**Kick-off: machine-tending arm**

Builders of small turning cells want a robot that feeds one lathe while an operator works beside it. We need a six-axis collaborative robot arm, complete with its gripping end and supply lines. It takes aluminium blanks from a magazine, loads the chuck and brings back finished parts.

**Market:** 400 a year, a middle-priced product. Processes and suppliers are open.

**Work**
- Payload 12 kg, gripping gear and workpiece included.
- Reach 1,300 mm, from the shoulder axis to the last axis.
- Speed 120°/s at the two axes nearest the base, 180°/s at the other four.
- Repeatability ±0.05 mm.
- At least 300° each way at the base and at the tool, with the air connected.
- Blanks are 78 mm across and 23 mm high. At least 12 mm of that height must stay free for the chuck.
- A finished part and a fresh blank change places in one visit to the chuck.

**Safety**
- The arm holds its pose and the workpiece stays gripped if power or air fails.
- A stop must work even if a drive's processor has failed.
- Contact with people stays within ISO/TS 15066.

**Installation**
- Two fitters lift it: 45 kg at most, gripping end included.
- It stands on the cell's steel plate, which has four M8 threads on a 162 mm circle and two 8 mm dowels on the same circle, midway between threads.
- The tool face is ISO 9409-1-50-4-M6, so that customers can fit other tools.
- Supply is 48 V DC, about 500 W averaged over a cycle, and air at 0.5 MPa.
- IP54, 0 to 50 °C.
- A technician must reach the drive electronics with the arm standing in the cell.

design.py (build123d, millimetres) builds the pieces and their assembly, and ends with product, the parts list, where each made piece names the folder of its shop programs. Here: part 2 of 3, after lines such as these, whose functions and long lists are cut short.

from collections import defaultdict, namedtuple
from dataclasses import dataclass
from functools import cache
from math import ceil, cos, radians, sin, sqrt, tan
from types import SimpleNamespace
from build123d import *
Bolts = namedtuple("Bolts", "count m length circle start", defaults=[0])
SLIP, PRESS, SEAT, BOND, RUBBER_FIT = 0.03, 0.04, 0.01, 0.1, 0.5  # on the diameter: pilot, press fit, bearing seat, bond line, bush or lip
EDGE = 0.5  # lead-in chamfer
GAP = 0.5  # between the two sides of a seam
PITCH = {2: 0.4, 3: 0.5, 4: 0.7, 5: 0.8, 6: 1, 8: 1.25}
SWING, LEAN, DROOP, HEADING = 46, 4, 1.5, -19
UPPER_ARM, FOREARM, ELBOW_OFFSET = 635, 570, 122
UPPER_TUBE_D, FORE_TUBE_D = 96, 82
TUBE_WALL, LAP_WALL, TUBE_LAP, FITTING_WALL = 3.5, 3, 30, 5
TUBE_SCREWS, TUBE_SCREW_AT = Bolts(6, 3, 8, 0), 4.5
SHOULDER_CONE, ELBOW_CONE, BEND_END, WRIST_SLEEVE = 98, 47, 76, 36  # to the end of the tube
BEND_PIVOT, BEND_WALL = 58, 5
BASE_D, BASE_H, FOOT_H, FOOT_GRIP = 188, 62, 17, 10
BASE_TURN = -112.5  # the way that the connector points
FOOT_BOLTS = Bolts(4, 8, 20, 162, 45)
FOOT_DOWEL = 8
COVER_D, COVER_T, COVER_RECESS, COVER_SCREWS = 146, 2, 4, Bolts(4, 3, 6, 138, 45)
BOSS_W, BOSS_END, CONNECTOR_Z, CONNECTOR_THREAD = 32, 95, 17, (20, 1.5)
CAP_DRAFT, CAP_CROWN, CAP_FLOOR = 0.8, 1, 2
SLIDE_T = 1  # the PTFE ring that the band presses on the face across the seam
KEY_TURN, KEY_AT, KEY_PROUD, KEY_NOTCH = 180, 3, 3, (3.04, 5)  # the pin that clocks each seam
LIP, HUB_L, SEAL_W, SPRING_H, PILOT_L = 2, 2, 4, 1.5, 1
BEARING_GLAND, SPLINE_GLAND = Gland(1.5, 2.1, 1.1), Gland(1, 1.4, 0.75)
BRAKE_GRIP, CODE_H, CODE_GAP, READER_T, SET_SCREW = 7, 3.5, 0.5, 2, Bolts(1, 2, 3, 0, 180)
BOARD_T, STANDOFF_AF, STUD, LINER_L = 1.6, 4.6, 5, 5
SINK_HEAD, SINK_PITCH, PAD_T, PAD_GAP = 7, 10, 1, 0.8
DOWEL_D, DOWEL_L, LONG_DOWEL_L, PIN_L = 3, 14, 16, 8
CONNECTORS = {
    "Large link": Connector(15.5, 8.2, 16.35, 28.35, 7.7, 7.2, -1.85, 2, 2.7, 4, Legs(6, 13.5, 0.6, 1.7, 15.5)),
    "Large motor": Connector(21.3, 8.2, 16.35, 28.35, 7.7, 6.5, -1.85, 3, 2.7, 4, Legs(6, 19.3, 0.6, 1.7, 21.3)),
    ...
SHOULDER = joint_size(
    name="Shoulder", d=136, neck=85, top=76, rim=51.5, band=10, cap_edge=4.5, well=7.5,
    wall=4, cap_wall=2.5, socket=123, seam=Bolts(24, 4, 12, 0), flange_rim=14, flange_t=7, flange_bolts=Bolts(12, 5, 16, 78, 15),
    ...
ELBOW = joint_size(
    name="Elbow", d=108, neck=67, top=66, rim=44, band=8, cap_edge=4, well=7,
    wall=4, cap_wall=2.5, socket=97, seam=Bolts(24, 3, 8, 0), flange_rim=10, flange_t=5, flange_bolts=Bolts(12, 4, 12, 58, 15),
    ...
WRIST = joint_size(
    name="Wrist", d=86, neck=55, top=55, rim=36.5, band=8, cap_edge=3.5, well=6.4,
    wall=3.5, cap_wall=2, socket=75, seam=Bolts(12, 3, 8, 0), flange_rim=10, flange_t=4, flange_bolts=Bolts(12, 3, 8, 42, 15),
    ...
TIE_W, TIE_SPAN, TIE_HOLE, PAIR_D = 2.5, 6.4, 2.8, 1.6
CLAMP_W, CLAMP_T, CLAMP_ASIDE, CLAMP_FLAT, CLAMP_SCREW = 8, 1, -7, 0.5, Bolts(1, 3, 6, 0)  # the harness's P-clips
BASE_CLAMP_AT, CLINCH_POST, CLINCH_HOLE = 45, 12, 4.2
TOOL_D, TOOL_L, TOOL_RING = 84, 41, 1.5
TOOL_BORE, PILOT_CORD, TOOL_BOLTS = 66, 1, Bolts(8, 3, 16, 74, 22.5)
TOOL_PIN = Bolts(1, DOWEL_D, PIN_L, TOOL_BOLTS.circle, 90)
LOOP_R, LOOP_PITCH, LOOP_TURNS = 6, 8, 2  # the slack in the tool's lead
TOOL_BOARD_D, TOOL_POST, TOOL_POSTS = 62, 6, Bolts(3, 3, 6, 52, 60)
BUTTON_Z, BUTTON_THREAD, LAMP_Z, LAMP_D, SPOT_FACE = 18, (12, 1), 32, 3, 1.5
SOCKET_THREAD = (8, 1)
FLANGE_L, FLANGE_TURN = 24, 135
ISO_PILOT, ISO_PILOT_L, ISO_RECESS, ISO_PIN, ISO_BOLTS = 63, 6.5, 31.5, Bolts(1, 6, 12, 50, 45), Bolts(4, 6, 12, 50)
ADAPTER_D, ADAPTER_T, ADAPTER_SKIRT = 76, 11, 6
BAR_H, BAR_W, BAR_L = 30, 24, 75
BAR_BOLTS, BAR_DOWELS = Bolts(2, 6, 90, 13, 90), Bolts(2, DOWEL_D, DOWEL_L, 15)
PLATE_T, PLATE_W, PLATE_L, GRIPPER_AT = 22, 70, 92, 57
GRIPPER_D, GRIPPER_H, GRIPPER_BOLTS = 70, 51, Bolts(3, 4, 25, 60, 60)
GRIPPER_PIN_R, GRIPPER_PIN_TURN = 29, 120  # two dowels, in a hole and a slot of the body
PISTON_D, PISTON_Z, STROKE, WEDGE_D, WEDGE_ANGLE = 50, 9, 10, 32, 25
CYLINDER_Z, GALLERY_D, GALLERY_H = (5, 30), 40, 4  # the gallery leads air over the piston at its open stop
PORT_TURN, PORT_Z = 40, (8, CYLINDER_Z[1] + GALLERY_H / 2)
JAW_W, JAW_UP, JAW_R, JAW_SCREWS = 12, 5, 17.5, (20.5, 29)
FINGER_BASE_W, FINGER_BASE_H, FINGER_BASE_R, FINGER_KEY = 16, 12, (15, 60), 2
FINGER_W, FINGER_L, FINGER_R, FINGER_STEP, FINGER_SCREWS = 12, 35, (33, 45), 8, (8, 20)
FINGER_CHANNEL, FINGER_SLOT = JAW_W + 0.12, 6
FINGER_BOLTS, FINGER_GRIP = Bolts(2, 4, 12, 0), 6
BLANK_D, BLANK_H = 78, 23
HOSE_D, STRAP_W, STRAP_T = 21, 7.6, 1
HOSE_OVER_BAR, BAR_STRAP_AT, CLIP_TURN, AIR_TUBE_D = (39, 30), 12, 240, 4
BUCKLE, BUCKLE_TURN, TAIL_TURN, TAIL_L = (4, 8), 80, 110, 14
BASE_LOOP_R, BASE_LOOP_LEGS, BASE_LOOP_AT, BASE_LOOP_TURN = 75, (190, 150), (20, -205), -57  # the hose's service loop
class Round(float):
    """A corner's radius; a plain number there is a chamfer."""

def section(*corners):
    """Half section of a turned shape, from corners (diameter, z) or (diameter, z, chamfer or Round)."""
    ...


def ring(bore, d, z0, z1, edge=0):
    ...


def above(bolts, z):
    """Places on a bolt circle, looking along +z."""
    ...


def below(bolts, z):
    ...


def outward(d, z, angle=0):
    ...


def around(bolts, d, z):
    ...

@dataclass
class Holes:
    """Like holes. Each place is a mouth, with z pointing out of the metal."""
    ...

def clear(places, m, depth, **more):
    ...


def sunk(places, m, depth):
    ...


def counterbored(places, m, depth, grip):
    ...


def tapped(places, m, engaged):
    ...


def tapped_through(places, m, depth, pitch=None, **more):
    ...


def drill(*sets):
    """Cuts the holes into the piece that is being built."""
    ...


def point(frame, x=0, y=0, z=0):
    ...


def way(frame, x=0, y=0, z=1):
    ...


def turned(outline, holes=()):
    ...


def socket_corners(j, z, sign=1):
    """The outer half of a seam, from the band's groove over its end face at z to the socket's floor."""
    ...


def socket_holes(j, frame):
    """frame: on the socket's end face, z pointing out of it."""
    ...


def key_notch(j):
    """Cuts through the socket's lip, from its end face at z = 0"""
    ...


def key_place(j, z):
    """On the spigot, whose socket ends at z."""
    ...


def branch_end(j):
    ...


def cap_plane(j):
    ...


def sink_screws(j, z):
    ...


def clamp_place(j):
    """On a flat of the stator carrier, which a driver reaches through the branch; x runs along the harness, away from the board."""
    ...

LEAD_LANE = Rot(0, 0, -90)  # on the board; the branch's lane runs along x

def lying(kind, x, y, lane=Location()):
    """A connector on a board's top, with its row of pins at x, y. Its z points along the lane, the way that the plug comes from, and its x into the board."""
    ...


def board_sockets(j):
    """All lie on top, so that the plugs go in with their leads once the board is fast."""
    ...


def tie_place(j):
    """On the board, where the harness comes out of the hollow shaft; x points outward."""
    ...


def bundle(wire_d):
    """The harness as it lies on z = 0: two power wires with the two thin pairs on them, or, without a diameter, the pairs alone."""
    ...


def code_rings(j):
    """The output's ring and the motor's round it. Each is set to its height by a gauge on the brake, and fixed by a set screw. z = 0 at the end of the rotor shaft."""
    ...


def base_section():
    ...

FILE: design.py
def base_boss(end=BOSS_END, low=0):
    r = BOSS_W / 2
    with BuildPart() as boss:
        with BuildSketch(Plane.YZ.offset(SHOULDER.d / 2)):
            with Locations((0, (low + CONNECTOR_Z + r) / 2)):
                arch = Trapezoid(BOSS_W + 1 - 2 * low * tan(radians(2)), CONNECTOR_Z + r - low, 88)
            fillet(arch.vertices().group_by(Axis.Y)[-1], r - 1)
        extrude(amount=end - SHOULDER.d / 2)
    return boss.part


def base_holes():
    return [
        counterbored(above(FOOT_BOLTS, FOOT_H + 9), FOOT_BOLTS.m, FOOT_H + 9, FOOT_GRIP),
        Holes(below(Bolts(2, FOOT_DOWEL, 0, FOOT_BOLTS.circle, 90), 0), FOOT_DOWEL, 10, reamed=True),
        tapped(below(COVER_SCREWS, COVER_RECESS), 3, COVER_SCREWS.length - COVER_T),
        tapped_through([outward(2 * BOSS_END, CONNECTOR_Z)], CONNECTOR_THREAD[0], 31, CONNECTOR_THREAD[1]),
        socket_holes(SHOULDER, Pos(0, 0, BASE_H)),
    ]


def make_base():
    with BuildPart() as base:
        add(base_boss())
        revolve(section((0, 0), (COVER_D + 2, 0), (COVER_D + 2, COVER_RECESS), (0, COVER_RECESS)), Axis.Z, mode=Mode.SUBTRACT)
        revolve(Rot(0, 0, 180) * base_section(), Axis.Z)
        add(Pos(0, 0, BASE_H) * key_notch(SHOULDER), mode=Mode.SUBTRACT)
        drill(*base_holes())
    return base.part


COVER_POST = Rot(0, 0, 180) * Pos(-BASE_CLAMP_AT, -CLAMP_ASIDE, 0)  # carries the harness's clamp; x runs away from the connector


def base_cover_holes():
    return [clear(above(COVER_SCREWS, COVER_T), 3, COVER_T), Holes([COVER_POST * Pos(0, 0, COVER_T)], CLINCH_HOLE, COVER_T, True)]


def make_base_cover():
    return turned(ring(0, COVER_D, 0, COVER_T), base_cover_holes())


def make_base_connector():
    m = CONNECTOR_THREAD[0]
    with BuildPart() as connector:
        revolve(section((0, -12), (m, -12, 1), (m, 8), (23, 8, 0.5), (23, 16, 0.5), (m, 16), (m, 22, 0.5), (16, 22), (16, 12), (0, 12)), Axis.Z)
        with BuildSketch():
            RegularPolygon(12.5, 6, major_radius=False)
        extrude(amount=5)
        with BuildSketch(Plane.XY.offset(12)):
            with PolarLocations(4.5, 6):
                Circle(1)
        extrude(amount=8)
    return connector.part


# ---------------------------------------------------------------- links

Fitting = namedtuple("Fitting", "joint tube_d length knee radius")  # the flare runs out at knee, with that radius
SHOULDER_FITTING = Fitting(SHOULDER, UPPER_TUBE_D, SHOULDER_CONE, 46, 200)
ELBOW_FITTING = Fitting(ELBOW, UPPER_TUBE_D, ELBOW_CONE, 24, 160)
WRIST_FITTING = Fitting(WRIST, FORE_TUBE_D, WRIST_SLEEVE, 16, 200)
UPPER_TUBE_L = UPPER_ARM - SHOULDER.branch - SHOULDER_CONE - ELBOW_CONE - ELBOW.branch
FORE_TUBE_L = FOREARM - BEND_END - WRIST_SLEEVE - WRIST.branch


def lap_corners(tube_d, z):
    """The spigot that is bonded into a link tube, from its shoulder at z"""
    d = tube_d - 2 * LAP_WALL
    return [(tube_d, z), (d - BOND, z), (d - BOND, z + TUBE_LAP, 1), (d - 2 * FITTING_WALL, z + TUBE_LAP)]


def lap_holes(tube_d, frame):
    return tapped_through([frame * at for at in around(TUBE_SCREWS, tube_d - 2 * LAP_WALL, TUBE_SCREW_AT)], TUBE_SCREWS.m, FITTING_WALL)


def fitting_bores(f):
    narrow = f.tube_d - 2 * (LAP_WALL + FITTING_WALL)
    return max(f.joint.socket - 4 * f.joint.seam.m, narrow), narrow


def fitting_section(f):
    """z = 0 on the end face of the branch that it plugs into."""
    j, (wide, narrow) = f.joint, fitting_bores(f)
    return section(
        (wide, -j.band), (j.socket - SLIP, -j.band, EDGE), (j.socket - SLIP, GAP), (j.d - 2, GAP), (j.d - 2, 2), (f.tube_d, f.knee, Round(f.radius)),
        *lap_corners(f.tube_d, f.length), *[(narrow, 0.85 * f.length), (wide, 14)] * (wide > narrow),
    )


def fitting_holes(f):
    j, wall = f.joint, (f.joint.socket - fitting_bores(f)[0]) / 2
    return [
        tapped_through(around(j.seam, j.socket, -j.seam_at), j.seam.m, wall),
        Holes([key_place(j, 0)], DOWEL_D, wall, True, reamed=True),
        lap_holes(f.tube_d, Pos(0, 0, f.length)),
    ]


def make_shoulder_cone():
    return turned(fitting_section(SHOULDER_FITTING), fitting_holes(SHOULDER_FITTING))


def make_elbow_cone():
    return turned(fitting_section(ELBOW_FITTING), fitting_holes(ELBOW_FITTING))


def make_wrist_sleeve():
    return turned(fitting_section(WRIST_FITTING), fitting_holes(WRIST_FITTING))


def link_tube_section(d, length):
    """Both ends are bored for the bond line."""
    lap, bore, deep = d - 2 * LAP_WALL, d - 2 * TUBE_WALL, TUBE_LAP + 1
    return section((lap, 0, EDGE), (d, 0), (d, length), (lap, length, EDGE), (lap, length - deep), (bore, length - deep - 1), (bore, deep + 1), (lap, deep))


def link_tube_holes(d, length):
    return [sunk(around(TUBE_SCREWS, d, TUBE_SCREW_AT) + around(TUBE_SCREWS, d, length - TUBE_SCREW_AT), TUBE_SCREWS.m, LAP_WALL)]


def make_upper_arm_tube():
    return turned(link_tube_section(UPPER_TUBE_D, UPPER_TUBE_L), link_tube_holes(UPPER_TUBE_D, UPPER_TUBE_L))


def make_forearm_tube():
    return turned(link_tube_section(FORE_TUBE_D, FORE_TUBE_L), link_tube_holes(FORE_TUBE_D, FORE_TUBE_L))


BEND_SOCKET = Pos(0, 0, ELBOW_OFFSET - ELBOW.neck)
BEND_LAP = outward(2 * BEND_END, 0)
BEND_BORE = FORE_TUBE_D - 2 * (LAP_WALL + FITTING_WALL)


def bend_sweep(room=False):
    """The tapering quarter turn from J3's axis (z) to the forearm's (x), or the room inside it."""
    top, steps = BEND_SOCKET.position.Z - ELBOW.band, 6
    r0, r1 = ELBOW.d / 2 - 1, FORE_TUBE_D / 2
    with BuildPart() as bend:
        for k in range(steps + 1):
            t = k / steps
            ease = t * t * (3 - 2 * t)
            r, arm = r0 + (r1 - r0) * ease, BEND_PIVOT + (top - BEND_PIVOT) * ease
            ends = (r0 - ELBOW.socket / 2 + 2) * (1 - t) + (r1 - BEND_BORE / 2) * t
            wall = ends + (BEND_WALL - ends) * 4 * t * (1 - t)
            with BuildSketch(Plane(Pos(BEND_PIVOT, 0, top) * Rot(0, -90 * t, 0) * Pos(-arm, 0, 0))):
                Circle(r - wall * room)
        loft()
    return bend.part


def elbow_bend_holes():
    return [socket_holes(ELBOW, BEND_SOCKET), lap_holes(FORE_TUBE_D, BEND_LAP)]


def make_elbow_bend():
    with BuildPart() as bend:
        add(bend_sweep())
        add(bend_sweep(room=True), mode=Mode.SUBTRACT)
        revolve(BEND_SOCKET * section(*socket_corners(ELBOW, 0)), Axis.Z)
        add(BEND_SOCKET * key_notch(ELBOW), mode=Mode.SUBTRACT)
        revolve(BEND_LAP * section((BEND_BORE, BEND_PIVOT - BEND_END), (FORE_TUBE_D, BEND_PIVOT - BEND_END), *lap_corners(FORE_TUBE_D, 0)), Axis.X)
        drill(*elbow_bend_holes())
    return bend.part


# ---------------------------------------------------------------- tool end


def tool_housing_section():
    """z runs toward the tool, from the socket's end face."""
    return section((TOOL_D, WRIST.band), *socket_corners(WRIST, 0, -1), (TOOL_BORE, WRIST.band, EDGE), (TOOL_BORE, TOOL_L, 1.4 * PILOT_CORD), (TOOL_D, TOOL_L, 0.3))


def tool_housing_holes():
    wall = (TOOL_D - TOOL_BORE) / 2 + 0.5
    return [
        tapped(above(TOOL_BOLTS, TOOL_L), 3, 6),
        Holes(above(TOOL_PIN, TOOL_L), DOWEL_D, PIN_L / 2 + 1, reamed=True),
        tapped_through([outward(TOOL_D, BUTTON_Z)], BUTTON_THREAD[0], wall, BUTTON_THREAD[1], counterbore=(15, SPOT_FACE)),
        Holes([outward(TOOL_D, LAMP_Z)], LAMP_D, wall, True),
        tapped_through([outward(TOOL_D, BUTTON_Z, 180)], SOCKET_THREAD[0], wall, SOCKET_THREAD[1], counterbore=(15, SPOT_FACE)),
        socket_holes(WRIST, Rot(180, 0, 0)),
    ]


def make_tool_housing():
    with BuildPart() as housing:
        revolve(tool_housing_section(), Axis.Z)
        add(Rot(180, 0, 0) * key_notch(WRIST), mode=Mode.SUBTRACT)
        drill(*tool_housing_holes())
    return housing.part


def tool_flange_section():
    """ISO 9409-1-50-4-M6, with z = 0 on its face."""
    back, groove = -FLANGE_L, TOOL_D - 4
    return section(
        (0, back + 3), (TOOL_BORE - 3, back + 3), (TOOL_BORE - 3, back - 3), (TOOL_BORE - SLIP, back - 3, EDGE), (TOOL_BORE - SLIP, back), (groove, back), (groove, back + TOOL_RING),
        (TOOL_D, back + TOOL_RING, 0.3), (TOOL_D, -ISO_PILOT_L, 1), (ISO_PILOT - SLIP, -ISO_PILOT_L), (ISO_PILOT - SLIP, 0, EDGE),
        (ISO_RECESS, 0, EDGE), (ISO_RECESS, -ISO_PILOT_L), (0, -ISO_PILOT_L),
    )


def tool_flange_holes():
    return [
        tapped(above(ISO_BOLTS, 0), ISO_BOLTS.m, ISO_BOLTS.length - BAR_GRIP),
        Holes(above(ISO_PIN, 0), ISO_PIN.m, 8, reamed=True),
        counterbored(above(TOOL_BOLTS, -ISO_PILOT_L), 3, FLANGE_L - ISO_PILOT_L, TOOL_BOLTS.length - 6),
        tapped(below(TOOL_POSTS, 3 - FLANGE_L), 3, STUD),
        Holes(below(TOOL_PIN, -FLANGE_L), DOWEL_D + 0.1, PIN_L / 2 + 1),
    ]


def make_tool_flange():
    return turned(tool_flange_section(), tool_flange_holes())


def make_o_ring(bore, cord):
    with BuildPart() as seal:
        Torus((bore + cord) / 2, cord / 2)
    return seal.part


TOOL_LANE = Rot(0, 0, 90)
TOOL_TIE = TOOL_LANE * Pos(-1.5, LOOP_R, 0)
TOOL_SOCKETS = {"bus": lying("Bus", -18, LOOP_R, TOOL_LANE), "button": ("Brake", Pos(14, 0, BOARD_T)), "io": ("Encoder", Pos(-18, 0, BOARD_T))}


def make_tool_board():
    tie_holes = Holes([TOOL_TIE * Pos(0, side * TIE_SPAN / 2, BOARD_T) for side in (-1, 1)], TIE_HOLE, BOARD_T, True)
    return turned(ring(0, TOOL_BOARD_D, 0, BOARD_T), [Holes(above(TOOL_POSTS, BOARD_T), 3.2, BOARD_T, True), tie_holes])


def make_teach_button():
    m = BUTTON_THREAD[0]
    return turned(section((0, -12), (m, -12, EDGE), (m, 0), (14, 0), (14, 1.5, EDGE), (10, 1.5), (10, 1), (9, 1), (9, 2, EDGE), (0, 2)))


def make_light_pipe():
    """Its inner end reaches over the lamp on the tool board."""
    return turned(section((0, -16), (LAMP_D - SLIP, -16, 1), (LAMP_D - SLIP, 0), (4, 0), (4, 0.8, Round(0.6)), (0, 0.8)))


def make_tool_socket():
    m = SOCKET_THREAD[0]
    return turned(section((0, -10), (m, -10, EDGE), (m, 0), (11, 0), (11, 3, EDGE), (m, 3), (m, 9, EDGE), (6, 9), (6, 4), (0, 4)))


# ---------------------------------------------------------------- grippers

ADAPTER_BOLTS, ADAPTER_PIN = (pattern._replace(start=pattern.start + FLANGE_TURN) for pattern in (ISO_BOLTS, ISO_PIN))
BAR_GRIP = 4.5  # of the adapter, under the heads of its screws


def adapter_section():
    """Fits ISO 9409-1-50-4-M6; z = 0 on the flange's face, x toward the upper gripper."""
    return section((0, 0), (ISO_PILOT, 0), (ISO_PILOT, -ADAPTER_SKIRT, EDGE), (ADAPTER_D, -ADAPTER_SKIRT, EDGE), (ADAPTER_D, ADAPTER_T, 2), (0, ADAPTER_T))


def adapter_holes():
    return [
        counterbored(above(ADAPTER_BOLTS, ADAPTER_T), 6, ADAPTER_T, BAR_GRIP),
        Holes(above(BAR_DOWELS, ADAPTER_T), BAR_DOWELS.m, ADAPTER_T, True, reamed=True),
        counterbored(below(BAR_BOLTS, 0), 6, ADAPTER_T, BAR_GRIP),
        Holes(below(ADAPTER_PIN, 0), ISO_PIN.m + 0.1, 7),
    ]


def make_adapter():
    return turned(adapter_section(), adapter_holes())


def bar_holes():
    return [clear(above(BAR_BOLTS, BAR_L), 6, BAR_L), Holes(above(BAR_DOWELS, BAR_L) + below(BAR_DOWELS, 0), BAR_DOWELS.m + 0.1, 8)]


def make_bar():
    with BuildPart() as bar:
        with BuildSketch():
            Rectangle(BAR_H, BAR_W)
        extrude(amount=BAR_L)
        drill(*bar_holes())
    return bar.part


# On the gripper plate: z is the upper gripper's axis, x runs away from the wrist
PLATE_END = Pos(-GRIPPER_AT, 0, 0) * Rot(0, -90, 0)
GRIPPER_SEATS = {"upper": Pos(0, 0, PLATE_T / 2) * Rot(0, 0, 55), "lower": Pos(0, 0, -PLATE_T / 2) * Rot(0, 0, 150) * Rot(180, 0, 0)}
GRIPPER_PINS = [Rot(0, 0, a) * Pos(GRIPPER_PIN_R, 0, 0) for a in (0, GRIPPER_PIN_TURN)]
PLATE_CORNER = 4


def gripper_plate_holes():
    return [
        Holes([seat * at for seat in GRIPPER_SEATS.values() for at in GRIPPER_PINS], DOWEL_D, PIN_L / 2 + 1, reamed=True),
        *[tapped([seat * at for at in above(GRIPPER_BOLTS, 0)], GRIPPER_BOLTS.m, 8) for seat in GRIPPER_SEATS.values()],
        tapped([PLATE_END * at for at in above(BAR_BOLTS, 0)], 6, BAR_BOLTS.length - BAR_L - BAR_GRIP),
        Holes([PLATE_END * at for at in above(BAR_DOWELS, 0)], BAR_DOWELS.m, 9, reamed=True),
    ]


def make_gripper_plate():
    with BuildPart() as plate:
        with BuildSketch():
            with Locations((PLATE_L / 2 - GRIPPER_AT, 0)):
                RectangleRounded(PLATE_L, PLATE_W, PLATE_CORNER)
        extrude(amount=PLATE_T / 2, both=True)
        drill(*gripper_plate_holes())
    return plate.part


def jaw_guide(play):
    """The T that a jaw slides in, across x."""
    with BuildSketch(Plane.YZ.offset(JAW_R - 5 * bool(play))) as guide:
        with Locations((0, GRIPPER_H - 12)):
            Rectangle(JAW_W + 6 + play, 6 + play)
        with Locations((0, GRIPPER_H - 12)):
            Rectangle(JAW_W - SLIP + play, 12 + JAW_UP, align=(Align.CENTER, Align.MIN))
    return guide.sketch


def gripper_ports():
    return Holes([outward(GRIPPER_D - 2, z, PORT_TURN) for z in PORT_Z], 2.5, 11, thread=(5, PITCH[5], 5.5))


def make_gripper_body():
    (floor, roof), bore = CYLINDER_Z, WEDGE_D + 0.1
    room = section(
        (0, floor), (PISTON_D, floor), (PISTON_D, roof + GALLERY_H), (GALLERY_D, roof + GALLERY_H), (GALLERY_D, roof), (bore, roof), (bore, GRIPPER_H - 1), (0, GRIPPER_H - 1),
    )
    with BuildPart() as body:
        revolve(ring(0, GRIPPER_D, 0, GRIPPER_H, 1), Axis.Z)
        revolve(room, Axis.Z, mode=Mode.SUBTRACT)
        revolve(ring(0, 12, floor, PISTON_Z - 2), Axis.Z)
        for angle in (0, 120, 240):
            extrude(Rot(0, 0, angle) * jaw_guide(0.1), GRIPPER_D / 2, mode=Mode.SUBTRACT)
        with BuildSketch():  # grooves for the jaw switches, and the flat with the air ports
            with Locations(*[Rot(0, 0, a) * Pos(GRIPPER_D / 2, 0) for a in (80, 160, 200, 280, 320)]):
                Rectangle(8, 3)
            with Locations(Rot(0, 0, PORT_TURN) * Pos(GRIPPER_D / 2, 0)):
                Rectangle(2, 20)
        extrude(amount=GRIPPER_H, mode=Mode.SUBTRACT)
        drill(counterbored(above(GRIPPER_BOLTS, GRIPPER_H), 4, GRIPPER_H, GRIPPER_BOLTS.length - 8), gripper_ports())
        with BuildSketch():
            with Locations(GRIPPER_PINS[0]):
                Circle((DOWEL_D + SLIP) / 2)
            with Locations(GRIPPER_PINS[1]):
                SlotCenterToCenter(1, DOWEL_D + SLIP, 90 - GRIPPER_PIN_TURN / 2)
        extrude(amount=PIN_L / 2 + 1, mode=Mode.SUBTRACT)
    return body.part


HOOK = Pos(9, 0, GRIPPER_H - 13) * Rot(0, -WEDGE_ANGLE, 0)


def wedge_hook(play):
    """The slanted T by which the piston drives a jaw"""
    with BuildSketch(Plane(HOOK)) as hook:
        Rectangle(3 + play, 8 + play)
        Rectangle(13, 4 + play, align=(Align.MIN, Align.CENTER))
    return hook.sketch


def make_gripper_piston():
    d, z, top = PISTON_D - 0.1, PISTON_Z, GRIPPER_H - STROKE
    with BuildPart() as piston:
        revolve(section((0, z), (20, z), (20, z + 5), (d, z + 5), (d, z + 13), (WEDGE_D, z + 13), (WEDGE_D, top), (0, top)), Axis.Z)
        for angle in (0, 120, 240):
            extrude(Rot(0, 0, angle) * wedge_hook(0.1), 17, both=True, mode=Mode.SUBTRACT)
    return piston.part


def jaw_holes():
    return tapped([Pos(x, 0, GRIPPER_H + JAW_UP) for x in JAW_SCREWS], 4, 6)


def make_gripper_jaw():
    with BuildPart() as jaw:
        extrude(jaw_guide(0), GRIPPER_D / 2 - JAW_R)
        extrude(wedge_hook(0), 3, both=True)
        drill(jaw_holes())
    return jaw.part


def finger_screws(x, z=0):
    return [outward(2 * x, z + up) for up in FINGER_SCREWS]


def finger_base_holes():
    return [
        counterbored([Pos(x, 0, FINGER_BASE_H) for x in JAW_SCREWS], 4, FINGER_BASE_H, FINGER_GRIP),
        counterbored(finger_screws(FINGER_BASE_R[1], FINGER_BASE_H), 4, FINGER_BASE_R[1] - FINGER_R[1], FINGER_GRIP),
    ]


def make_finger_base():
    """Its upright backs the finger; a channel keys it to the jaw, and a lip hooks over the jaw's inner end. x is the radius; z = 0 on the jaw."""
    (inner, outer), back, top = FINGER_BASE_R, FINGER_R[1], FINGER_BASE_H + FINGER_L
    with BuildPart() as base:
        with BuildSketch(Plane.XZ):
            Polygon((inner, -FINGER_KEY), (outer, -FINGER_KEY), (outer, top), (back, top), (back, FINGER_BASE_H), (inner, FINGER_BASE_H), align=None)
        extrude(amount=FINGER_BASE_W / 2, both=True)
        with BuildSketch():
            with Locations((JAW_R, 0)):
                Rectangle(outer, FINGER_CHANNEL, align=(Align.MIN, Align.CENTER))
                Rectangle(FINGER_SLOT, FINGER_BASE_W, align=(Align.MIN, Align.CENTER))
        extrude(amount=-FINGER_KEY, mode=Mode.SUBTRACT)
        drill(*finger_base_holes())
    return base.part


def finger_holes():
    return [tapped(finger_screws(FINGER_R[1]), 4, FINGER_BOLTS.length - FINGER_GRIP)]


def make_finger():
    inner, outer = FINGER_R
    with BuildPart() as finger:
        with BuildSketch(Plane.XZ):
            step = FINGER_L - FINGER_STEP
            Polygon((inner, 0), (outer, 0), (outer, FINGER_L), (BLANK_D / 2, FINGER_L), (BLANK_D / 2, step), (inner, step), align=None)
        extrude(amount=FINGER_W / 2, both=True)
        drill(*finger_holes())
    return finger.part


def make_blank():
    return turned(ring(0, BLANK_D, 0, BLANK_H, EDGE))

def make_air_fitting():
    """A push-in elbow: M5 along -z, the tube along x."""
    with BuildPart() as fitting:
        revolve(section((0, -4), (5, -4, 0.4), (5, 0), (9, 0), (9, 14, 1), (0, 14)), Axis.Z)
        revolve(outward(0, 9) * section((0, 0), (8, 0), (8, 5), (10, 6), (10, 16, EDGE), (0, 16)), Axis((0, 0, 9), (1, 0, 0)))
        revolve(outward(0, 9) * section((0, -2), (3, -2), (3, 8), (AIR_TUBE_D, 8), (AIR_TUBE_D, 16), (0, 16)), Axis((0, 0, 9), (1, 0, 0)), mode=Mode.SUBTRACT)
        revolve(ring(0, 2.5, -4, 9), Axis.Z, mode=Mode.SUBTRACT)
    return fitting.part


def make_jaw_switch():
    with BuildPart() as switch:
        Box(3.8, 3 + PRESS, 20, align=(Align.MIN, Align.CENTER, Align.MIN))
    return switch.part


# ---------------------------------------------------------------- hose straps


def hose_offset(d):
    return d / 2 + HOSE_D / 2 + 2 * STRAP_T


def make_hose_strap(d):
    """A figure of eight round the link and the hose, which lies beside it at +x, with its buckle."""
    with BuildPart() as strap:
        with BuildSketch():
            Circle(d / 2 + STRAP_T)
            with Locations((hose_offset(d), 0)):
                Circle(HOSE_D / 2 + STRAP_T + 0.3)
            with PolarLocations(d / 2 + 1, 2, 0, 200):
                Rectangle(*BUCKLE)
            Circle(d / 2, mode=Mode.SUBTRACT)
            with Locations((hose_offset(d), 0)):
                Circle(HOSE_D / 2 + 0.3, mode=Mode.SUBTRACT)
        extrude(amount=STRAP_W / 2, both=True)
    return strap.part


def make_bar_strap():
    """A rib in its loop runs in a corrugation, so the hose is held lengthwise but swivels. The rib is left off"""
    x, y = HOSE_OVER_BAR
    with BuildPart() as strap:
        with BuildSketch():
            RectangleRounded(BAR_H + 2 * STRAP_T, BAR_W + 2 * STRAP_T, STRAP_T)
            SlotCenterPoint((x / 2, y / 2), (x, y), 8)
            with Locations((x + HOSE_D / 2 + 2.5, y)):
                Rectangle(*BUCKLE)
            with Locations((x, y)):
                Circle(HOSE_D / 2 + STRAP_T + 0.3)
                Circle(HOSE_D / 2 + 0.3, mode=Mode.SUBTRACT)
            Rectangle(BAR_H, BAR_W, mode=Mode.SUBTRACT)
        extrude(amount=STRAP_W / 2, both=True)
    return strap.part


CLIP_SEAT = WRIST.band_d / 2


def wrist_strap_outline():
    """Round the band of the J5 seam and over the clip's foot at +x, with its buckle and its tail."""
    with BuildSketch() as outline:
        with PolarLocations(CLIP_SEAT, 1, BUCKLE_TURN):
            Rectangle(*BUCKLE, align=(Align.MIN, Align.CENTER))
        with PolarLocations(CLIP_SEAT + STRAP_T / 2, 1, TAIL_TURN):
            Rectangle(STRAP_T, TAIL_L, rotation=-20, align=(Align.CENTER, Align.MIN))
        for more, mode in ((STRAP_T, Mode.ADD), (0, Mode.SUBTRACT)):
            r = CLIP_SEAT + more
            Circle(r, mode=mode)
            Polygon((r - 6, -19), (r + 2, -7), (r + 2, 7), (r - 6, 19), align=None, mode=mode)
    return outline.sketch


def make_wrist_strap():
    with BuildPart() as strap:
        extrude(wrist_strap_outline(), STRAP_W / 2, both=True)
    return strap.part


def make_hose_clip():
    with BuildPart() as clip:
        with BuildSketch(Plane.XZ):
            with Locations((CLIP_SEAT + 0.8, 0)):
                Rectangle(13, STRAP_W + 3, align=(Align.MIN, Align.CENTER))
            with Locations((CLIP_SEAT + 2, 0)):
                Rectangle(STRAP_T, STRAP_W, align=(Align.MIN, Align.CENTER), mode=Mode.SUBTRACT)
            with Locations((CLIP_SEAT + 31, -6)):
                Circle(20)
                Circle(16, mode=Mode.SUBTRACT)
                Rectangle(30, 50, align=(Align.MIN, Align.CENTER), mode=Mode.SUBTRACT)
        extrude(amount=6, both=True)
    return clip.part


# ---------------------------------------------------------------- frames

NEXT_WRIST = Pos(0, 0, -WRIST.neck - WRIST.branch) * Rot(0, -90, 0)
FLIP = Rot(180, 0, 0)
BENCH = Pos(0, 0, FOOT_BOLTS.length - FOOT_GRIP)  # top of the station's steel plate, which the foot bolts go into
BASE = BENCH * Rot(0, 0, BASE_TURN)
J1 = BENCH * Pos(0, 0, BASE_H + SHOULDER.neck) * Rot(0, 0, SWING)
J2 = J1 * branch_end(SHOULDER) * Pos(0, 0, SHOULDER.neck) * Rot(0, 0, 180 - LEAN)
J3 = J2 * Pos(UPPER_ARM, 0, 0) * Rot(0, 0, 180)
FORE = J3 * Pos(0, 0, -ELBOW_OFFSET) * Rot(0, 0, LEAN + DROOP - 90)
J4 = FORE * Pos(FOREARM, 0, 0) * Rot(0, 180, 0)
J5 = J4 * Rot(0, 0, 90 + DROOP) * NEXT_WRIST
J6 = J5 * Rot(0, 0, HEADING - SWING - 180) * NEXT_WRIST
TOOL = J6 * FLIP * Pos(0, 0, WRIST.neck + TOOL_L + FLANGE_L)
FLANGE = TOOL * Rot(0, 0, FLANGE_TURN)
TOOL_BACK = FLANGE * Pos(0, 0, -TOOL_L - FLANGE_L)
PLATE = TOOL * Pos(0, 0, ADAPTER_T + BAR_L + GRIPPER_AT) * Rot(0, 90, 0) * Rot(0, 0, 180)

# Ranges are the controller's, which also keeps the links apart: J2 175 each way from upright, J4 -85 to 265, J1, J5 and J6 a turn each way.
# While the hose is fitted, it also keeps the angles of J5 and J6, added without their signs, within one turn: either has its whole range, and the tool every attitude.
ELBOW_BENT, ELBOW_LIMIT = 90 + LEAN + DROOP, 171
Joint = namedtuple("Joint", "name size frame link socket output range")
AXES = [
    Joint("J1", SHOULDER, J1, "shoulder", BASE * Pos(0, 0, BASE_H), "base", [-360, 360]),
    Joint("J2", SHOULDER, J2, "upper arm", J1 * branch_end(SHOULDER), "shoulder", [LEAN - 175, LEAN + 175]),
    Joint("J3", ELBOW, J3, "upper arm", FORE * BEND_SOCKET, "forearm", [-ELBOW_LIMIT - ELBOW_BENT, ELBOW_LIMIT - ELBOW_BENT]),
    Joint("J4", WRIST, J4, "forearm", J5 * branch_end(WRIST), "wrist 1", [-85, 265]),
    Joint("J5", WRIST, J5, "wrist 1", J6 * branch_end(WRIST), "wrist 2", [-360, 360]),
    Joint("J6", WRIST, J6, "wrist 2", TOOL_BACK * FLIP, "tool", [-360, 360]),
]
LINKS = ["base", "shoulder", "upper arm", "forearm", "wrist 1", "wrist 2", "tool"]

# ---------------------------------------------------------------- copies and their order

places, bodies = defaultdict(list), defaultdict(list, {link: [] for link in LINKS})
joins, joints, couples, loops, stops, drives, screw_kinds = [], [], [], [], [], [], {}


def fit(piece, body, *where):
    """Sets copies of a piece on a body, and gives their names."""
    names = [f"{piece}-{len(places[piece]) + k + 1}" for k in range(len(where))]
    places[piece] += where
    bodies[body] += names
    return names


def join(these, that, how="press"):
    joins.extend([name, that[0], how] for name in these)
    return these


def put(names, frame, sign=1, travel=40):
    return {"put": names, "from": way(frame, z=sign), "travel": travel}


def first(names):
    return {"put": names}


def tied(tie, *owners):
    for owner in owners:
        join(tie, [owner], "tie")
    return {"put": tie, "in_place": "tied"}


def built_aside(name, steps, frame, sign=1, travel=40):
    return [{"group": name, "steps": steps}, put(["@" + name], frame, sign, travel)]


def screws(bolts, body, where, standard="ISO4762"):
    """Cap screws are class 12.9, the others 10.9. Those of caps, cover and boards go in dry: thread lock cracks PC-ABS."""
    kind = {"ISO4762": "Cap screw", "ISO7380": "Button screw", "ISO10642": "Countersunk screw"}[standard]
    name = f"{kind} M{bolts.m}x{bolts.length}" + " with thread lock" * (standard != "ISO7380")
    screw_kinds[name] = (standard, bolts.m, bolts.length)
    return fit(name, body, *where)


def bolted(bolts, body, frame, z, sign=1, travel=110, standard="ISO4762"):
    return put(screws(bolts, body, [frame * at for at in (above if sign > 0 else below)(bolts, z)], standard), frame, sign, travel)


def screwed_round(bolts, body, frame, d, z):
    return [put(screws(bolts, body, [frame * at], "ISO10642"), frame * at, 1, 16) for at in around(bolts, d - 0.4, z)]


def seam(j, socket, body, owner, name, steps, socket_comes=False):
    """Builds a group aside and closes its seam with the arm. The slide ring comes on the socket's end."""
    slide = put(fit(f"{j.name} slide ring", body, socket * Pos(0, 0, GAP - SLIDE_T)), socket, 1, 10)
    band = join(fit(f"{j.name} seam band", body, socket), [owner])  # stretched over the end into its groove, not pressed
    brought = built_aside(name, [*steps, slide], socket, -1) if socket_comes else [slide, *built_aside(name, steps, socket)]
    return [*brought, *screwed_round(j.seam, body, socket, j.groove, -j.seam_at), {"put": band, "in_place": "opened"}]


def pinned(body, owner, mouth, proud=PIN_L / 2):
    """Presses a short dowel into the hole with that mouth."""
    return put(join(fit("Dowel 3x8", body, mouth * Pos(0, 0, proud - PIN_L)), owner), mouth, 1, 12)


def ball_bearing(bearing, inner_body, outer_body, at):
    return fit(f"Bearing {bearing[0]} inner ring", inner_body, at), fit(f"Bearing {bearing[0]} outer ring", outer_body, at)


def socket_on(board, body, frame, kind, at):
    return join(fit(f"{kind} socket", body, frame * at), board, "solder")


def plugged(socket, body, frame, kind, at):
    c = CONNECTORS[kind]
    plug, drawn = join(fit(f"{kind} plug", body, frame * at), socket), Vector(way(frame * at)) * (c.nose + 0.3)  # held by its contacts or latch
    return {"put": plug, "path": [list(drawn), list(Vector(way(frame)) * 30)]}


HARNESS_TIES = {ELBOW.wire_d: "Large harness tie", WRIST.wire_d: "Harness tie", 0: "Tool lead tie"}
HARNESS_CLAMPS = {ELBOW.wire_d: "Large harness clamp", WRIST.wire_d: "Harness clamp"}


def clamped(wire_d, body, at):
    """The harness is laid in, and its P-clip screwed down."""
    return [put(fit(HARNESS_CLAMPS[wire_d], body, at), at, 1, 60), bolted(CLAMP_SCREW, body, at, 2 * CLAMP_T, 1, 60, "ISO7380")]


def joint_module(axis):
    """Places all that one joint holds. Gives the steps that build it, and those that plug its harness in on the arm."""
    name, j, frame, link, socket, output, _ = axis
    out, rotor = socket * Pos(0, 0, j.neck), f"{name} rotor"
    level = lambda z, on=frame: on * Pos(0, 0, z)
    own = lambda piece, body=link, at=frame: fit(f"{j.name} {piece}", body, at)
    shared = lambda piece, body, at: fit(f"{j.core} {piece}", body, at)

    outer, inner = own("output bearing outer ring"), own("output bearing inner ring", output, out)
    tube, cup = own("output tube", output, out), own("flexspline", output, out)
    bearing_steps = [
        first(outer + inner),
        put(join(own("output seal", link, level(j.z_face + 0.5)), outer), frame, -1),
        put(join(tube, inner, "glue"), frame),
        put(own("friction shim", output, out), frame, 1, 130),
        put(cup, frame, 1, 130),
        bolted(j.cup_bolts, output, out, j.z_cup + j.cup_boss, 1, 140),
        put(own("bearing O-ring", link, level(j.z_seat - BEARING_GLAND.depth / 2)), frame, 1, 130),
    ]

    shaft, plate, cam, magnets = own("rotor shaft", rotor), own("gear plate"), own("wave generator", rotor), own("rotor", rotor)
    front, rear = (ball_bearing(j.ball, rotor, link, level(z)) for z in (j.z_ball, j.z_wall))
    steady = ball_bearing(j.tube_ball, output, rotor, level(j.z_end - j.tube_ball[3]))
    join(magnets + cam + front[0] + rear[0], shaft)
    join(front[1], plate)  # shoulder and retaining ring take the cam's thrust both ways; the rear ring slides under the wave spring
    join(steady[1], shaft, "glue")  # the output tube slides through its inner ring
    shaft_steps = [
        first(shaft),
        put(magnets, frame, 1, 70),
        put(rear[0] + rear[1], frame, 1, 50),
        put(join(shared("tube seal", rotor, level(j.z_tube_seal + SEAL_W) * FLIP), shaft), frame),
        put(steady[0] + steady[1], frame),
    ]
    rotor_steps = [
        first(plate),
        put(join(fit("Dowel 3x16", link, frame * above(j.dowel, j.z_bulkhead - 4)[0]), plate), frame),
        put(front[0] + front[1], frame, -1),
        put(shared("retaining ring", link, level(j.z_ball)), frame, -1),
        *built_aside(f"{name} shaft", shaft_steps, frame),  # pressed in against a sleeve under the inner ring
        put(join(shared("shaft seal", link, level(j.z_gear + SEAL_W) * FLIP), plate), frame, -1),
        put(cam, frame, -1),
        bolted(j.cam_bolts, rotor, frame, j.z_cam, -1),
    ]

    carrier, stator = own("stator carrier"), own("stator")
    stator_steps = [
        first(carrier),
        put(join(stator, carrier, "glue"), frame, -1, 50),  # warm aluminium would let a pressed stator go
        put(shared("wave spring", link, level(j.z_wall + j.ball[3])), frame, -1, 60),
    ]

    flange = own("output flange", output, out)
    flange_steps = [
        first(flange),
        pinned(output, flange, out * above(j.flange_pin, j.z_face)[0]),
        pinned(output, flange, out * key_place(j, -j.neck), KEY_PROUD),
        put(join(shared("cable liner", output, level(j.z_face - j.flange_t, out) * FLIP), flange), frame, -1),
    ]

    code_steps = []
    for code, piece, body in zip(code_rings(j), ("output encoder ring", "motor encoder ring"), (output, rotor)):
        head = level(j.z_end) * around(SET_SCREW, code.seat + 2 * SET_SCREW.length, code.z + CODE_H / 2)[0]
        code_steps += [put(shared(piece, body, level(j.z_end)), frame), put(fit("Set screw M2x3 with thread lock", body, head), head, 1, 10)]

    on_board, sockets = level(j.z_board), board_sockets(j)
    board, sink = shared("drive board", link, on_board), own("heat sink", link, level(j.z_back))
    soldered = {use: socket_on(board, link, on_board, *sockets[use]) for use in sockets}
    board_steps = [
        first(board),
        *[put(part, frame, 1, 15) for part in soldered.values()],
        put(join(shared("cable liner", link, level(j.z_board + BOARD_T)), board), frame, 1, 20),
    ]
    plug = lambda *uses: [plugged(soldered[use], link, on_board, *sockets[use]) for use in uses]
    harness_steps = [
        *plug("branch power", "branch bus", "shaft bus", *["shaft power"] * (axis is not AXES[-1])),
        tied(fit(HARNESS_TIES[j.wire_d * (axis is not AXES[-1])], link, on_board * tie_place(j)), *board),
    ]

    k = AXES.index(axis)
    along = {"at": point(frame), "axis": way(frame)}
    joints.append({"name": name, "type": "hinge", "on": LINKS[k], "moves": LINKS[k + 1], **along, "range": axis.range})
    joints.append({"name": rotor, "type": "hinge", "on": link, "moves": rotor, **along})
    couples.append({"follows": rotor, "drive": name, "ratio": j.ratio if output == LINKS[k] else -j.ratio, "between": cam + cup, "unit": True})
    drives.append({"joint": name, "by": stator + magnets, "rated": j.rated, "peak": j.peak, "speed": j.speed, "brake": True})

    return [
        first(own("housing")),
        *built_aside(f"{name} output bearing", bearing_steps, frame, -1, 150),
        bolted(j.roller_bolts, link, frame, j.z_seat - j.roller_t, -1),
        put(own("circular spline"), frame, 1, 130),  # over the cup while that is round, in plain view
        bolted(j.gear_bolts, link, frame, j.z_gear, 1, 130),
        put(own("spline O-ring", link, level(j.z_bulkhead - SPLINE_GLAND.depth / 2)), frame, 1, 130),
        *built_aside(f"{name} input", rotor_steps, frame, 1, 130),  # the cam goes in last, while the shaft is turned by hand; an even drag shows a true mesh
        *built_aside(f"{name} stator", stator_steps, frame, 1, 100),
        bolted(j.carrier_bolts, link, frame, j.z_flange),
        *built_aside(f"{name} output", flange_steps, frame, -1),
        bolted(j.flange_bolts, output, out, j.z_face - j.flange_t, -1),
        put(own("brake") + own("brake disc", rotor), frame, 1, 60),
        bolted(j.brake_bolts, link, frame, j.z_brake + BRAKE_GRIP),
        *code_steps,
        put(shared("encoder reader", link, level(j.z_reader)), frame),
        bolted(j.reader_screws, link, frame, j.z_reader + READER_T, 1, 40, "ISO7380"),
        put(sink, frame, 1, 50),
        put(screws(j.sink_bolts, link, [frame * at for at in sink_screws(j, j.z_back + j.sink_bolts.length - STUD)]), frame, 1, 60),
        put(join(shared("gap pad", link, level(j.z_board - PAD_GAP)), sink, "glue"), frame),  # self-adhesive
        put(fit(f"Standoff M3x{j.post}", link, *[frame * at for at in above(j.posts, j.z_back)]), frame, 1, 60),
        put(fit(f"Standoff M3x{j.pillar}", link, *[frame * at for at in above(j.pillars, j.z_flange)]), frame, 1, 100),
        *built_aside(f"{name} board", board_steps, frame),
        bolted(j.posts, link, frame, j.z_board + BOARD_T, 1, 20, "ISO7380"),
        *plug("motor", "brake", "encoder"),
        *clamped(ELBOW.wire_d if link == "forearm" else j.wire_d, link, frame * clamp_place(j)),
    ], harness_steps


def capped(axis, housing):
    j = axis.size
    return [
        put(join(fit(f"{j.name} cap gasket", axis.link, axis.frame * cap_plane(j).location), housing, "glue"), axis.frame, 1, 50),  # self-adhesive
        put(fit(f"{j.name} cap", axis.link, axis.frame), axis.frame, 1, 50),
        bolted(j.pillars, axis.link, axis.frame, j.z_boss + CAP_FLOOR, 1, 20, "ISO7380"),
    ]


def link_steps(body, tube, d, start, length, near, far):
    """A tube from the frame start, with a fitting bonded and screwed into each end on a jig that holds their axes parallel."""
    tube = fit(tube, body, start)
    join(near + far, tube, "glue")
    return [
        first(tube), put(near, start, -1), put(far, start),
        *screwed_round(TUBE_SCREWS, body, start, d, TUBE_SCREW_AT), *screwed_round(TUBE_SCREWS, body, start, d, length - TUBE_SCREW_AT),
    ]


TOOL_BOARD = FLANGE * Pos(0, 0, 3 - FLANGE_L - TOOL_POST) * FLIP


def tool_flange_steps():
    flange, board = fit("Tool flange", "tool", FLANGE), fit("Tool board", "tool", TOOL_BOARD)
    board_steps = [first(board)]
    for kind, at in TOOL_SOCKETS.values():
        socket = socket_on(board, "tool", TOOL_BOARD, kind, at)
        board_steps += [put(socket, TOOL_BOARD, 1, 10), plugged(socket, "tool", TOOL_BOARD, kind, at)]  # on its lead, which reaches out of the housing
    board_steps.append(tied(fit("Tool lead tie", "tool", TOOL_BOARD * TOOL_TIE), *board))
    return [
        first(flange),
        put(fit("Flange seal", "tool", FLANGE * Pos(0, 0, TOOL_RING / 2 - FLANGE_L)), FLANGE, -1),
        put(fit("Pilot seal", "tool", FLANGE * Pos(0, 0, -0.4 * PILOT_CORD - FLANGE_L)), FLANGE, -1),  # in the chamfer, inside the screws
        put(fit(f"Standoff M3x{TOOL_POST}", "tool", *[FLANGE * at for at in below(TOOL_POSTS, 3 - FLANGE_L)]), FLANGE, -1),
        *built_aside("tool board", board_steps, TOOL_BOARD),
        bolted(TOOL_POSTS, "tool", TOOL_BOARD, BOARD_T, 1, 20, "ISO7380"),
    ]


def air_fittings(side):
    return [PLATE * GRIPPER_SEATS[side] * at * Rot(0, 0, 90) for at in gripper_ports().places]


def jaw_switch(side):
    return PLATE * GRIPPER_SEATS[side] * Rot(0, 0, 160 if side == "upper" else 80) * Pos(GRIPPER_D / 2 - 4, 0, 8)


def gripper_steps(side):
    seat, name, piston_body = PLATE * GRIPPER_SEATS[side], f"{side} gripper", f"{side} piston"
    body, piston = fit("Gripper body", "tool", seat), fit("Gripper piston", piston_body, seat)
    shut = 0 if side == "lower" else -2  # the lower one is shut on the blank
    joints.append({"name": name, "type": "slide", "on": "tool", "moves": piston_body, "at": point(seat, z=PISTON_Z + 6), "axis": way(seat), "range": [shut, STROKE - 2]})
    stops.extend({"joint": name, "at": end, "between": piston + body} for end in (shut, STROKE - 2) if end)
    drives.append({"joint": name, "by": body + piston, "rated": 680, "peak": 830, "speed": 50})  # closing 580 + 100 N and opening 980 - 150 N, air and spring
    unit, finger_steps = body + piston, []
    for k in range(3):
        at, jaw = seat * Rot(0, 0, 120 * k), f"{side} jaw {k + 1}"
        base = at * Pos(0, 0, GRIPPER_H + JAW_UP)
        unit += fit("Gripper jaw", jaw, at)
        joints.append({"name": jaw, "type": "slide", "on": "tool", "moves": jaw, "at": point(at, 25, 0, GRIPPER_H - 12), "axis": way(at, 1, 0, 0)})
        loops.append({"between": [piston_body, jaw], "type": "slot", "at": point(at * HOOK), "axis": way(at, 0, 1, 0), "along": way(at * HOOK)})
        steps = [
            first(fit("Finger base", jaw, base)),
            put(fit("Finger", jaw, base * Pos(0, 0, FINGER_BASE_H)), base),
            put(screws(FINGER_BOLTS, jaw, [base * head for head in finger_screws(FINGER_R[1] + FINGER_GRIP, FINGER_BASE_H)]), base * outward(0, 0)),
        ]
        finger_steps += [*built_aside(f"{jaw} finger", steps, base), put(screws(FINGER_BOLTS, jaw, [base * Pos(x, 0, FINGER_GRIP) for x in JAW_SCREWS]), base, 1, 60)]
    return [
        *[pinned("tool", ["Gripper plate-1"], seat * at) for at in GRIPPER_PINS],
        put(unit, seat),
        bolted(GRIPPER_BOLTS, "tool", seat, GRIPPER_BOLTS.length - 8, 1, 70),
        *finger_steps,
        *[put(fit("Air fitting", "tool", at), at, 1, 10) for at in air_fittings(side)],
        put(join(fit("Jaw switch", "tool", jaw_switch(side)), body), seat, 1, 50),  # slid in and fixed by its own set screw
    ]


BAR = TOOL * Pos(0, 0, ADAPTER_T)


def bracket_steps():
    adapter, plate = fit("Adapter", "tool", TOOL), fit("Gripper plate", "tool", PLATE)
    dowels = lambda z, owner: join(fit("Dowel 3x14", "tool", *[BAR * at for at in above(BAR_DOWELS, z - BAR_DOWELS.length / 2)]), owner)
    return [
        first(adapter), put(dowels(0, adapter), TOOL), put(fit("Bar", "tool", BAR), TOOL),
        *built_aside("gripper plate", [first(plate), put(dowels(BAR_L, plate), TOOL, -1)], TOOL),
        bolted(BAR_BOLTS, "tool", BAR, -BAR_GRIP, -1),
    ]


UPPER_TUBE = J2 * branch_end(SHOULDER) * Pos(0, 0, SHOULDER_CONE)
FORE_TUBE = FORE * BEND_LAP
# Each strap: its link, the tube's diameter, and its place, with x toward the hose
STRAPS = [
    ("upper arm", UPPER_TUBE_D, UPPER_TUBE * Pos(0, 0, TUBE_SCREW_AT) * Rot(0, 0, -45)),
    ("upper arm", UPPER_TUBE_D, UPPER_TUBE * Pos(0, 0, UPPER_TUBE_L - TUBE_SCREW_AT) * Rot(0, 0, -92)),
    ("forearm", FORE_TUBE_D, FORE_TUBE * Pos(0, 0, TUBE_SCREW_AT) * Rot(0, 0, -78)),
    ("forearm", FORE_TUBE_D, FORE_TUBE * Pos(0, 0, FORE_TUBE_L - TUBE_SCREW_AT) * Rot(0, 0, -44)),
]
CLIP = AXES[4].socket * Pos(0, 0, GAP - SLIDE_T - STRAP_W / 2 - 0.1) * Rot(0, 0, CLIP_TURN)
BLANK = PLATE * GRIPPER_SEATS["lower"] * Pos(0, 0, GRIPPER_H + JAW_UP + FINGER_BASE_H + FINGER_L - FINGER_STEP)

modules, harnesses = zip(*[joint_module(axis) for axis in AXES])
SHOULDER_END, ELBOW_END, WRIST_END = J2 * branch_end(SHOULDER), J3 * branch_end(ELBOW), J4 * branch_end(WRIST)
shoulder_cone, elbow_cone = fit("Shoulder cone", "upper arm", SHOULDER_END), fit("Elbow cone", "upper arm", ELBOW_END)
elbow_bend, wrist_sleeve = fit("Elbow bend", "forearm", FORE), fit("Wrist sleeve", "forearm", WRIST_END)
upper_arm = [
    *link_steps("upper arm", "Upper arm tube", UPPER_TUBE_D, UPPER_TUBE, UPPER_TUBE_L, shoulder_cone, elbow_cone),
    pinned("upper arm", shoulder_cone, SHOULDER_END * key_place(SHOULDER, 0), KEY_PROUD),
    pinned("upper arm", elbow_cone, ELBOW_END * key_place(ELBOW, 0), KEY_PROUD),
]
forearm = [
    *link_steps("forearm", "Forearm tube", FORE_TUBE_D, FORE_TUBE, FORE_TUBE_L, elbow_bend, wrist_sleeve),
    pinned("forearm", wrist_sleeve, WRIST_END * key_place(WRIST, 0), KEY_PROUD),
]
BASE_PLUG, COVER = BASE * outward(2 * BOSS_END, CONNECTOR_Z), BASE * Pos(0, 0, COVER_RECESS - COVER_T)
BASE_CLAMP = COVER * COVER_POST * Pos(0, 0, CLINCH_POST)
cover_steps = [first(fit("Base cover", "base", COVER)), put(join(fit("Clinch standoff", "base", COVER * COVER_POST), ["Base cover-1"]), COVER, -1, 20)]
BUTTON, TOOL_SOCKET = (TOOL_BACK * outward(TOOL_D - 2 * SPOT_FACE, BUTTON_Z, a) for a in (0, 180))
LAMP = TOOL_BACK * outward(TOOL_D, LAMP_Z)
tool_end = [
    first(fit("Tool housing", "tool", TOOL_BACK)),
    put(fit("Teach button", "tool", BUTTON), BUTTON),
    put(fit("Tool socket", "tool", TOOL_SOCKET), TOOL_SOCKET),
    put(join(fit("Light pipe", "tool", LAMP), ["Tool housing-1"], "glue"), LAMP),
    pinned("tool", ["Tool housing-1"], TOOL_BACK * above(TOOL_PIN, TOOL_L)[0]),
]
order = [
    first(fit("Base", "base", BASE)),
    put(fit("Base connector", "base", BASE_PLUG), BASE_PLUG),
    *built_aside("base cover", cover_steps, BASE, -1, 20),
    bolted(COVER_SCREWS, "base", BASE, COVER_RECESS - COVER_T, -1, 12, "ISO7380"),
    *clamped(SHOULDER.wire_d, "base", BASE_CLAMP),
    put(fit("Foot bolt", "base", *[BASE * at for at in above(FOOT_BOLTS, FOOT_GRIP)]), BASE, 1, 80),
    *seam(SHOULDER, AXES[0].socket, "base", "Base-1", "J1", modules[0]),
    *seam(SHOULDER, AXES[1].socket, "shoulder", "Shoulder housing-1", "J2", modules[1]),
    *seam(SHOULDER, SHOULDER_END, "upper arm", "Shoulder housing-2", "upper arm", upper_arm),
    *seam(ELBOW, ELBOW_END, "upper arm", "Elbow housing-1", "J3", modules[2], socket_comes=True),
    *seam(ELBOW, AXES[2].socket, "forearm", "Elbow bend-1", "forearm", forearm, socket_comes=True),
    *seam(WRIST, WRIST_END, "forearm", "Wrist housing-1", "J4", modules[3], socket_comes=True),
    *seam(WRIST, AXES[3].socket, "wrist 1", "Wrist housing-2", "J5", modules[4], socket_comes=True),
    *seam(WRIST, AXES[4].socket, "wrist 2", "Wrist housing-3", "J6", modules[5], socket_comes=True),
    *seam(WRIST, AXES[5].socket, "tool", "Tool housing-1", "tool end", tool_end, socket_comes=True),
    *built_aside("tool flange", tool_flange_steps(), FLANGE),
    bolted(TOOL_BOLTS, "tool", FLANGE, TOOL_BOLTS.length - 6 - FLANGE_L, 1, 40),
    *[step for axis, steps, plugs in zip(AXES, modules, harnesses) for step in plugs + capped(axis, steps[0]["put"])],
    put(join(fit("Dowel 6x12", "tool", TOOL * above(ADAPTER_PIN, -ADAPTER_PIN.length / 2)[0]), ["Tool flange-1"]), TOOL),
    *built_aside("bracket", bracket_steps(), TOOL),
    bolted(ADAPTER_BOLTS, "tool", TOOL, BAR_GRIP, 1, 200),
    *gripper_steps("upper"), *gripper_steps("lower"),
    *[tied(fit(f"{link.capitalize()} strap", link, at), f"{link.capitalize()} tube-1") for link, _, at in STRAPS],
    put(fit("Hose clip", "wrist 2", CLIP), CLIP * outward(0, 0), 1, 20),
    tied(fit("Wrist strap", "wrist 2", CLIP), "Wrist seam band-3", "Hose clip-1"),
    tied(fit("Bar strap", "tool", BAR * Pos(0, 0, BAR_STRAP_AT)), "Bar-1"),
    put(fit("Blank", "tool", BLANK), BLANK),
]

# ---------------------------------------------------------------- cables

Run = namedtuple("Run", "end stations")  # end: gives a strand's first points; stations: a body, and a frame whose x runs along the bundle and whose z = 0 lies under it


def via(body, frame, at, heading):
    return [body, point(frame, *at), way(frame, *heading)]


def cable(d, finish, *through):
    return {"d": d, "finish": finish, "through": list(through)}


def backward(through):
    return [[body, at, [-v for v in heading]] for body, at, heading in reversed(through)]


def out_of(body, socket, kind, side):
    c = CONNECTORS[kind]
    return via(body, socket, (0, side * c.pitch / 2, c.mated), (0, 0, 1))


def held(body, at, length):
    """Straight through a tie or clamp."""
    return [(body, at * Pos(end * length / 2, 0, 0)) for end in (-1, 1)]


def shaft_run(axis, turn=180):
    """From a board's plugs in a slack bow to the tie, and down through the hollow shaft, twisted as far as the joint is turned."""
    j, sockets = axis.size, board_sockets(axis.size)
    on_board, (r_tie, angle) = axis.frame * Pos(0, 0, j.z_board), j.tie
    lane, middle, over = on_board * Rot(0, 0, angle + 180), 2, j.tube_bore / 2 + 1

    def bow(strand):
        kind, at = sockets[f"shaft {strand.plug}"]
        tie = tie_place(j) * Pos(TIE_W / 2, -strand.y, 0)
        r = (at.position.Y + strand.side * CONNECTORS[kind].pitch / 2 - tie.position.Y) / (1 + cos(radians(angle)))
        r = max(r, 3.5 * strand.d + strand.y)
        z = max(strand.z, 3 if strand.plug == "power" else 2)  # over the board's screw and small parts
        centre = on_board * Pos(*point(tie, 0, r, BOARD_T + z))
        arc = [via(axis.link, centre * Rot(0, 0, a), (r, 0, 0), (0, -1, (strand.z - z) / r)) for a in ((60, 0) if strand.plug == "bus" else (0,))]
        return [out_of(axis.link, on_board * at, kind, strand.side), *arc]

    foot = axis.socket * Rot(0, 0, turn)
    twist = Vector(way(lane, 0, 1, 0)).get_signed_angle(Vector(way(foot, 0, 1, 0)), Vector(way(lane)))
    down = lambda frame, z: frame * Pos(-middle, 0, z) * Rot(0, 90, 0)
    return Run(bow, [
        *held(axis.link, lane * Pos(-r_tie, 0, BOARD_T), TIE_W), (axis.link, lane * Pos(-over, 0, BOARD_T + 1.7)), (axis.link, down(lane, BOARD_T + 1.7 + middle - over)),
        (axis.link, down(lane * Rot(0, 0, twist / 2), j.z_flange - j.z_board)), (axis.output, down(foot, -j.flange_t - 0.5)),
    ])


def branch_run(axis):
    """From a board's plugs over its edge, down through the clamp on the stator carrier, and into the branch."""
    j, sockets = axis.size, board_sockets(axis.size)
    on_board = axis.frame * Pos(0, 0, j.z_board)

    def over_the_edge(strand):
        kind, at = sockets[f"branch {strand.plug}"]
        c, r = CONNECTORS[kind], min(j.bend, 3.5 * strand.d)
        below_edge = via(axis.link, on_board * at, (r, strand.side * c.pitch / 2, c.mated + r), (1, 0, 0))
        return [out_of(axis.link, on_board * at, kind, strand.side), below_edge]

    clamp = axis.frame * clamp_place(j) * Pos(0, CLAMP_ASIDE, CLAMP_T)
    return Run(over_the_edge, [*held(axis.link, clamp, CLAMP_W), (axis.link, axis.frame * Pos(j.branch - j.band, 0, -2))])


def base_run():
    """From the connector's poles through the clamp on the cover."""
    pole = lambda strand: [via("base", BASE, (BOSS_END - 12, -3 * strand.side, CONNECTOR_Z + (3 if strand.plug == "bus" else -3)), (-1, 0, 0))]
    return Run(pole, held("base", BASE_CLAMP * Pos(0, CLAMP_ASIDE, CLAMP_T), CLAMP_W))


def tool_run():
    """From the tool board's plug and tie up a loose coil, which takes J6's twist and lets the flange be drawn off."""
    kind, at = TOOL_SOCKETS["bus"]

    def coil(strand):
        r, z, rise = LOOP_R + strand.y, BOARD_T + strand.z, LOOP_PITCH / radians(360)
        tie = [via("tool", frame, (0, strand.y, z), (1, 0, 0)) for _, frame in held("tool", TOOL_BOARD * TOOL_TIE, TIE_W)]
        turns = [via("tool", TOOL_BOARD * Rot(0, 0, -a), (-r, 0, z + rise * radians(a)), (0, r, rise)) for a in range(90, 360 * LOOP_TURNS, 90)]
        return [out_of("tool", TOOL_BOARD * at, kind, strand.side), *tie, *turns]

    return Run(coil, [])


WIRE_COLOURS = {("power", -1): "red rubber", ("power", 1): "black rubber", ("bus", -1): "white rubber", ("bus", 1): "green rubber"}


def harness(wire_d, start, end, *between):
    """The drive rail and the 0 V, the pair of the control and brake rails, and the CAN pair. It is made up and tested with its plugs, which pass the hollow shafts one after the other."""
    def along(run, strand, more=()):
        return run.end(strand) + [via(body, frame, (0, strand.y, strand.z), (1, 0, 0)) for body, frame in (*run.stations, *more)]

    return [
        cable(s.d, WIRE_COLOURS[s.plug, s.side], *along(start, s, between), *backward(along(end, s._replace(side=-s.side, y=-s.y))))
        for s in bundle(wire_d)
    ]


def into(body, socket, kind):
    return via(body, socket, (0, 0, CONNECTORS[kind].mated), (0, 0, -1))


def joint_leads(axis):
    """Three motor wires, the brake's pair and the encoders' lead come up past the board's flat."""
    j, lane, sockets = axis.size, axis.frame * LEAD_LANE, board_sockets(axis.size)

    def lead(use, d, finish, y, *start):
        kind, at = sockets[use]
        plug = Pos(0, 0, j.z_board) * at * Pos(0, y, 0)
        r = min(j.bend, 3 * d)
        edge = via(axis.link, axis.frame * plug, (r, 0, CONNECTORS[kind].mated + r), (-1, 0, 0))
        return cable(d, finish, *[via(axis.link, lane, *p) for p in start], edge, into(axis.link, axis.frame * plug, kind))

    r, pitch = (j.brake_d / 2 + j.window[2]) / 2, CONNECTORS[j.motor].pitch
    up_the_window = lambda k: [((r, k * (j.wire_d + 0.3), z), (0, 0, 1)) for z in (j.z_roof - 1, j.z_back + 1)]
    return [
        *[lead("motor", j.wire_d, "orange rubber", k * pitch, *up_the_window(k)) for k in (-1, 0, 1)],
        lead("brake", PAIR_D, "yellow rubber", 0, (point(Rot(0, 0, -25), j.brake_d / 2, 0, j.z_reader - 5), (1, 0, 0))),
        lead("encoder", 1.5, "grey rubber", 0, (point(Rot(0, 0, 20), j.reader_d / 2, 0, j.z_code - 1), (1, 0, 0))),
    ]


def base_loop():
    """A service loop from the station's gland, lying loose. A full turn of J1 either way draws it out and winds it round the base"""
    flat, r, legs = BENCH * Rot(0, 0, BASE_LOOP_TURN) * Pos(*BASE_LOOP_AT, HOSE_D / 2), BASE_LOOP_R, BASE_LOOP_LEGS
    bend = lambda x, *turns: [via("base", flat * Pos(x, 0, 0) * Rot(0, 0, -a), (0, r, 0), (1, 0, 0)) for a in turns]
    return [*bend(-legs[0], 0), *bend(0, *range(0, 181, 45)), *bend(-legs[1], *range(180, 271, 45))]


def wrist_loop():
    """Free of both wrists and the clip, and long enough to wind round them for a full turn of J5 or J6."""
    return [
        via("forearm", J4, (-17, -30, 101), (-0.8, 0.3, 0.5)),
        via("forearm", J4, (-126, 86, 227), (-0.5, 0.85, -0.05)),
        via("forearm", J4, (-158, 126, 204), (-0.6, 0.45, -0.7)),
        via("forearm", J4, (-186, 132, 138), (-0.05, -0.25, -1)),
        via("tool", J6, (27, -63, -74), (0.4, 0.6, -0.6)),
    ]
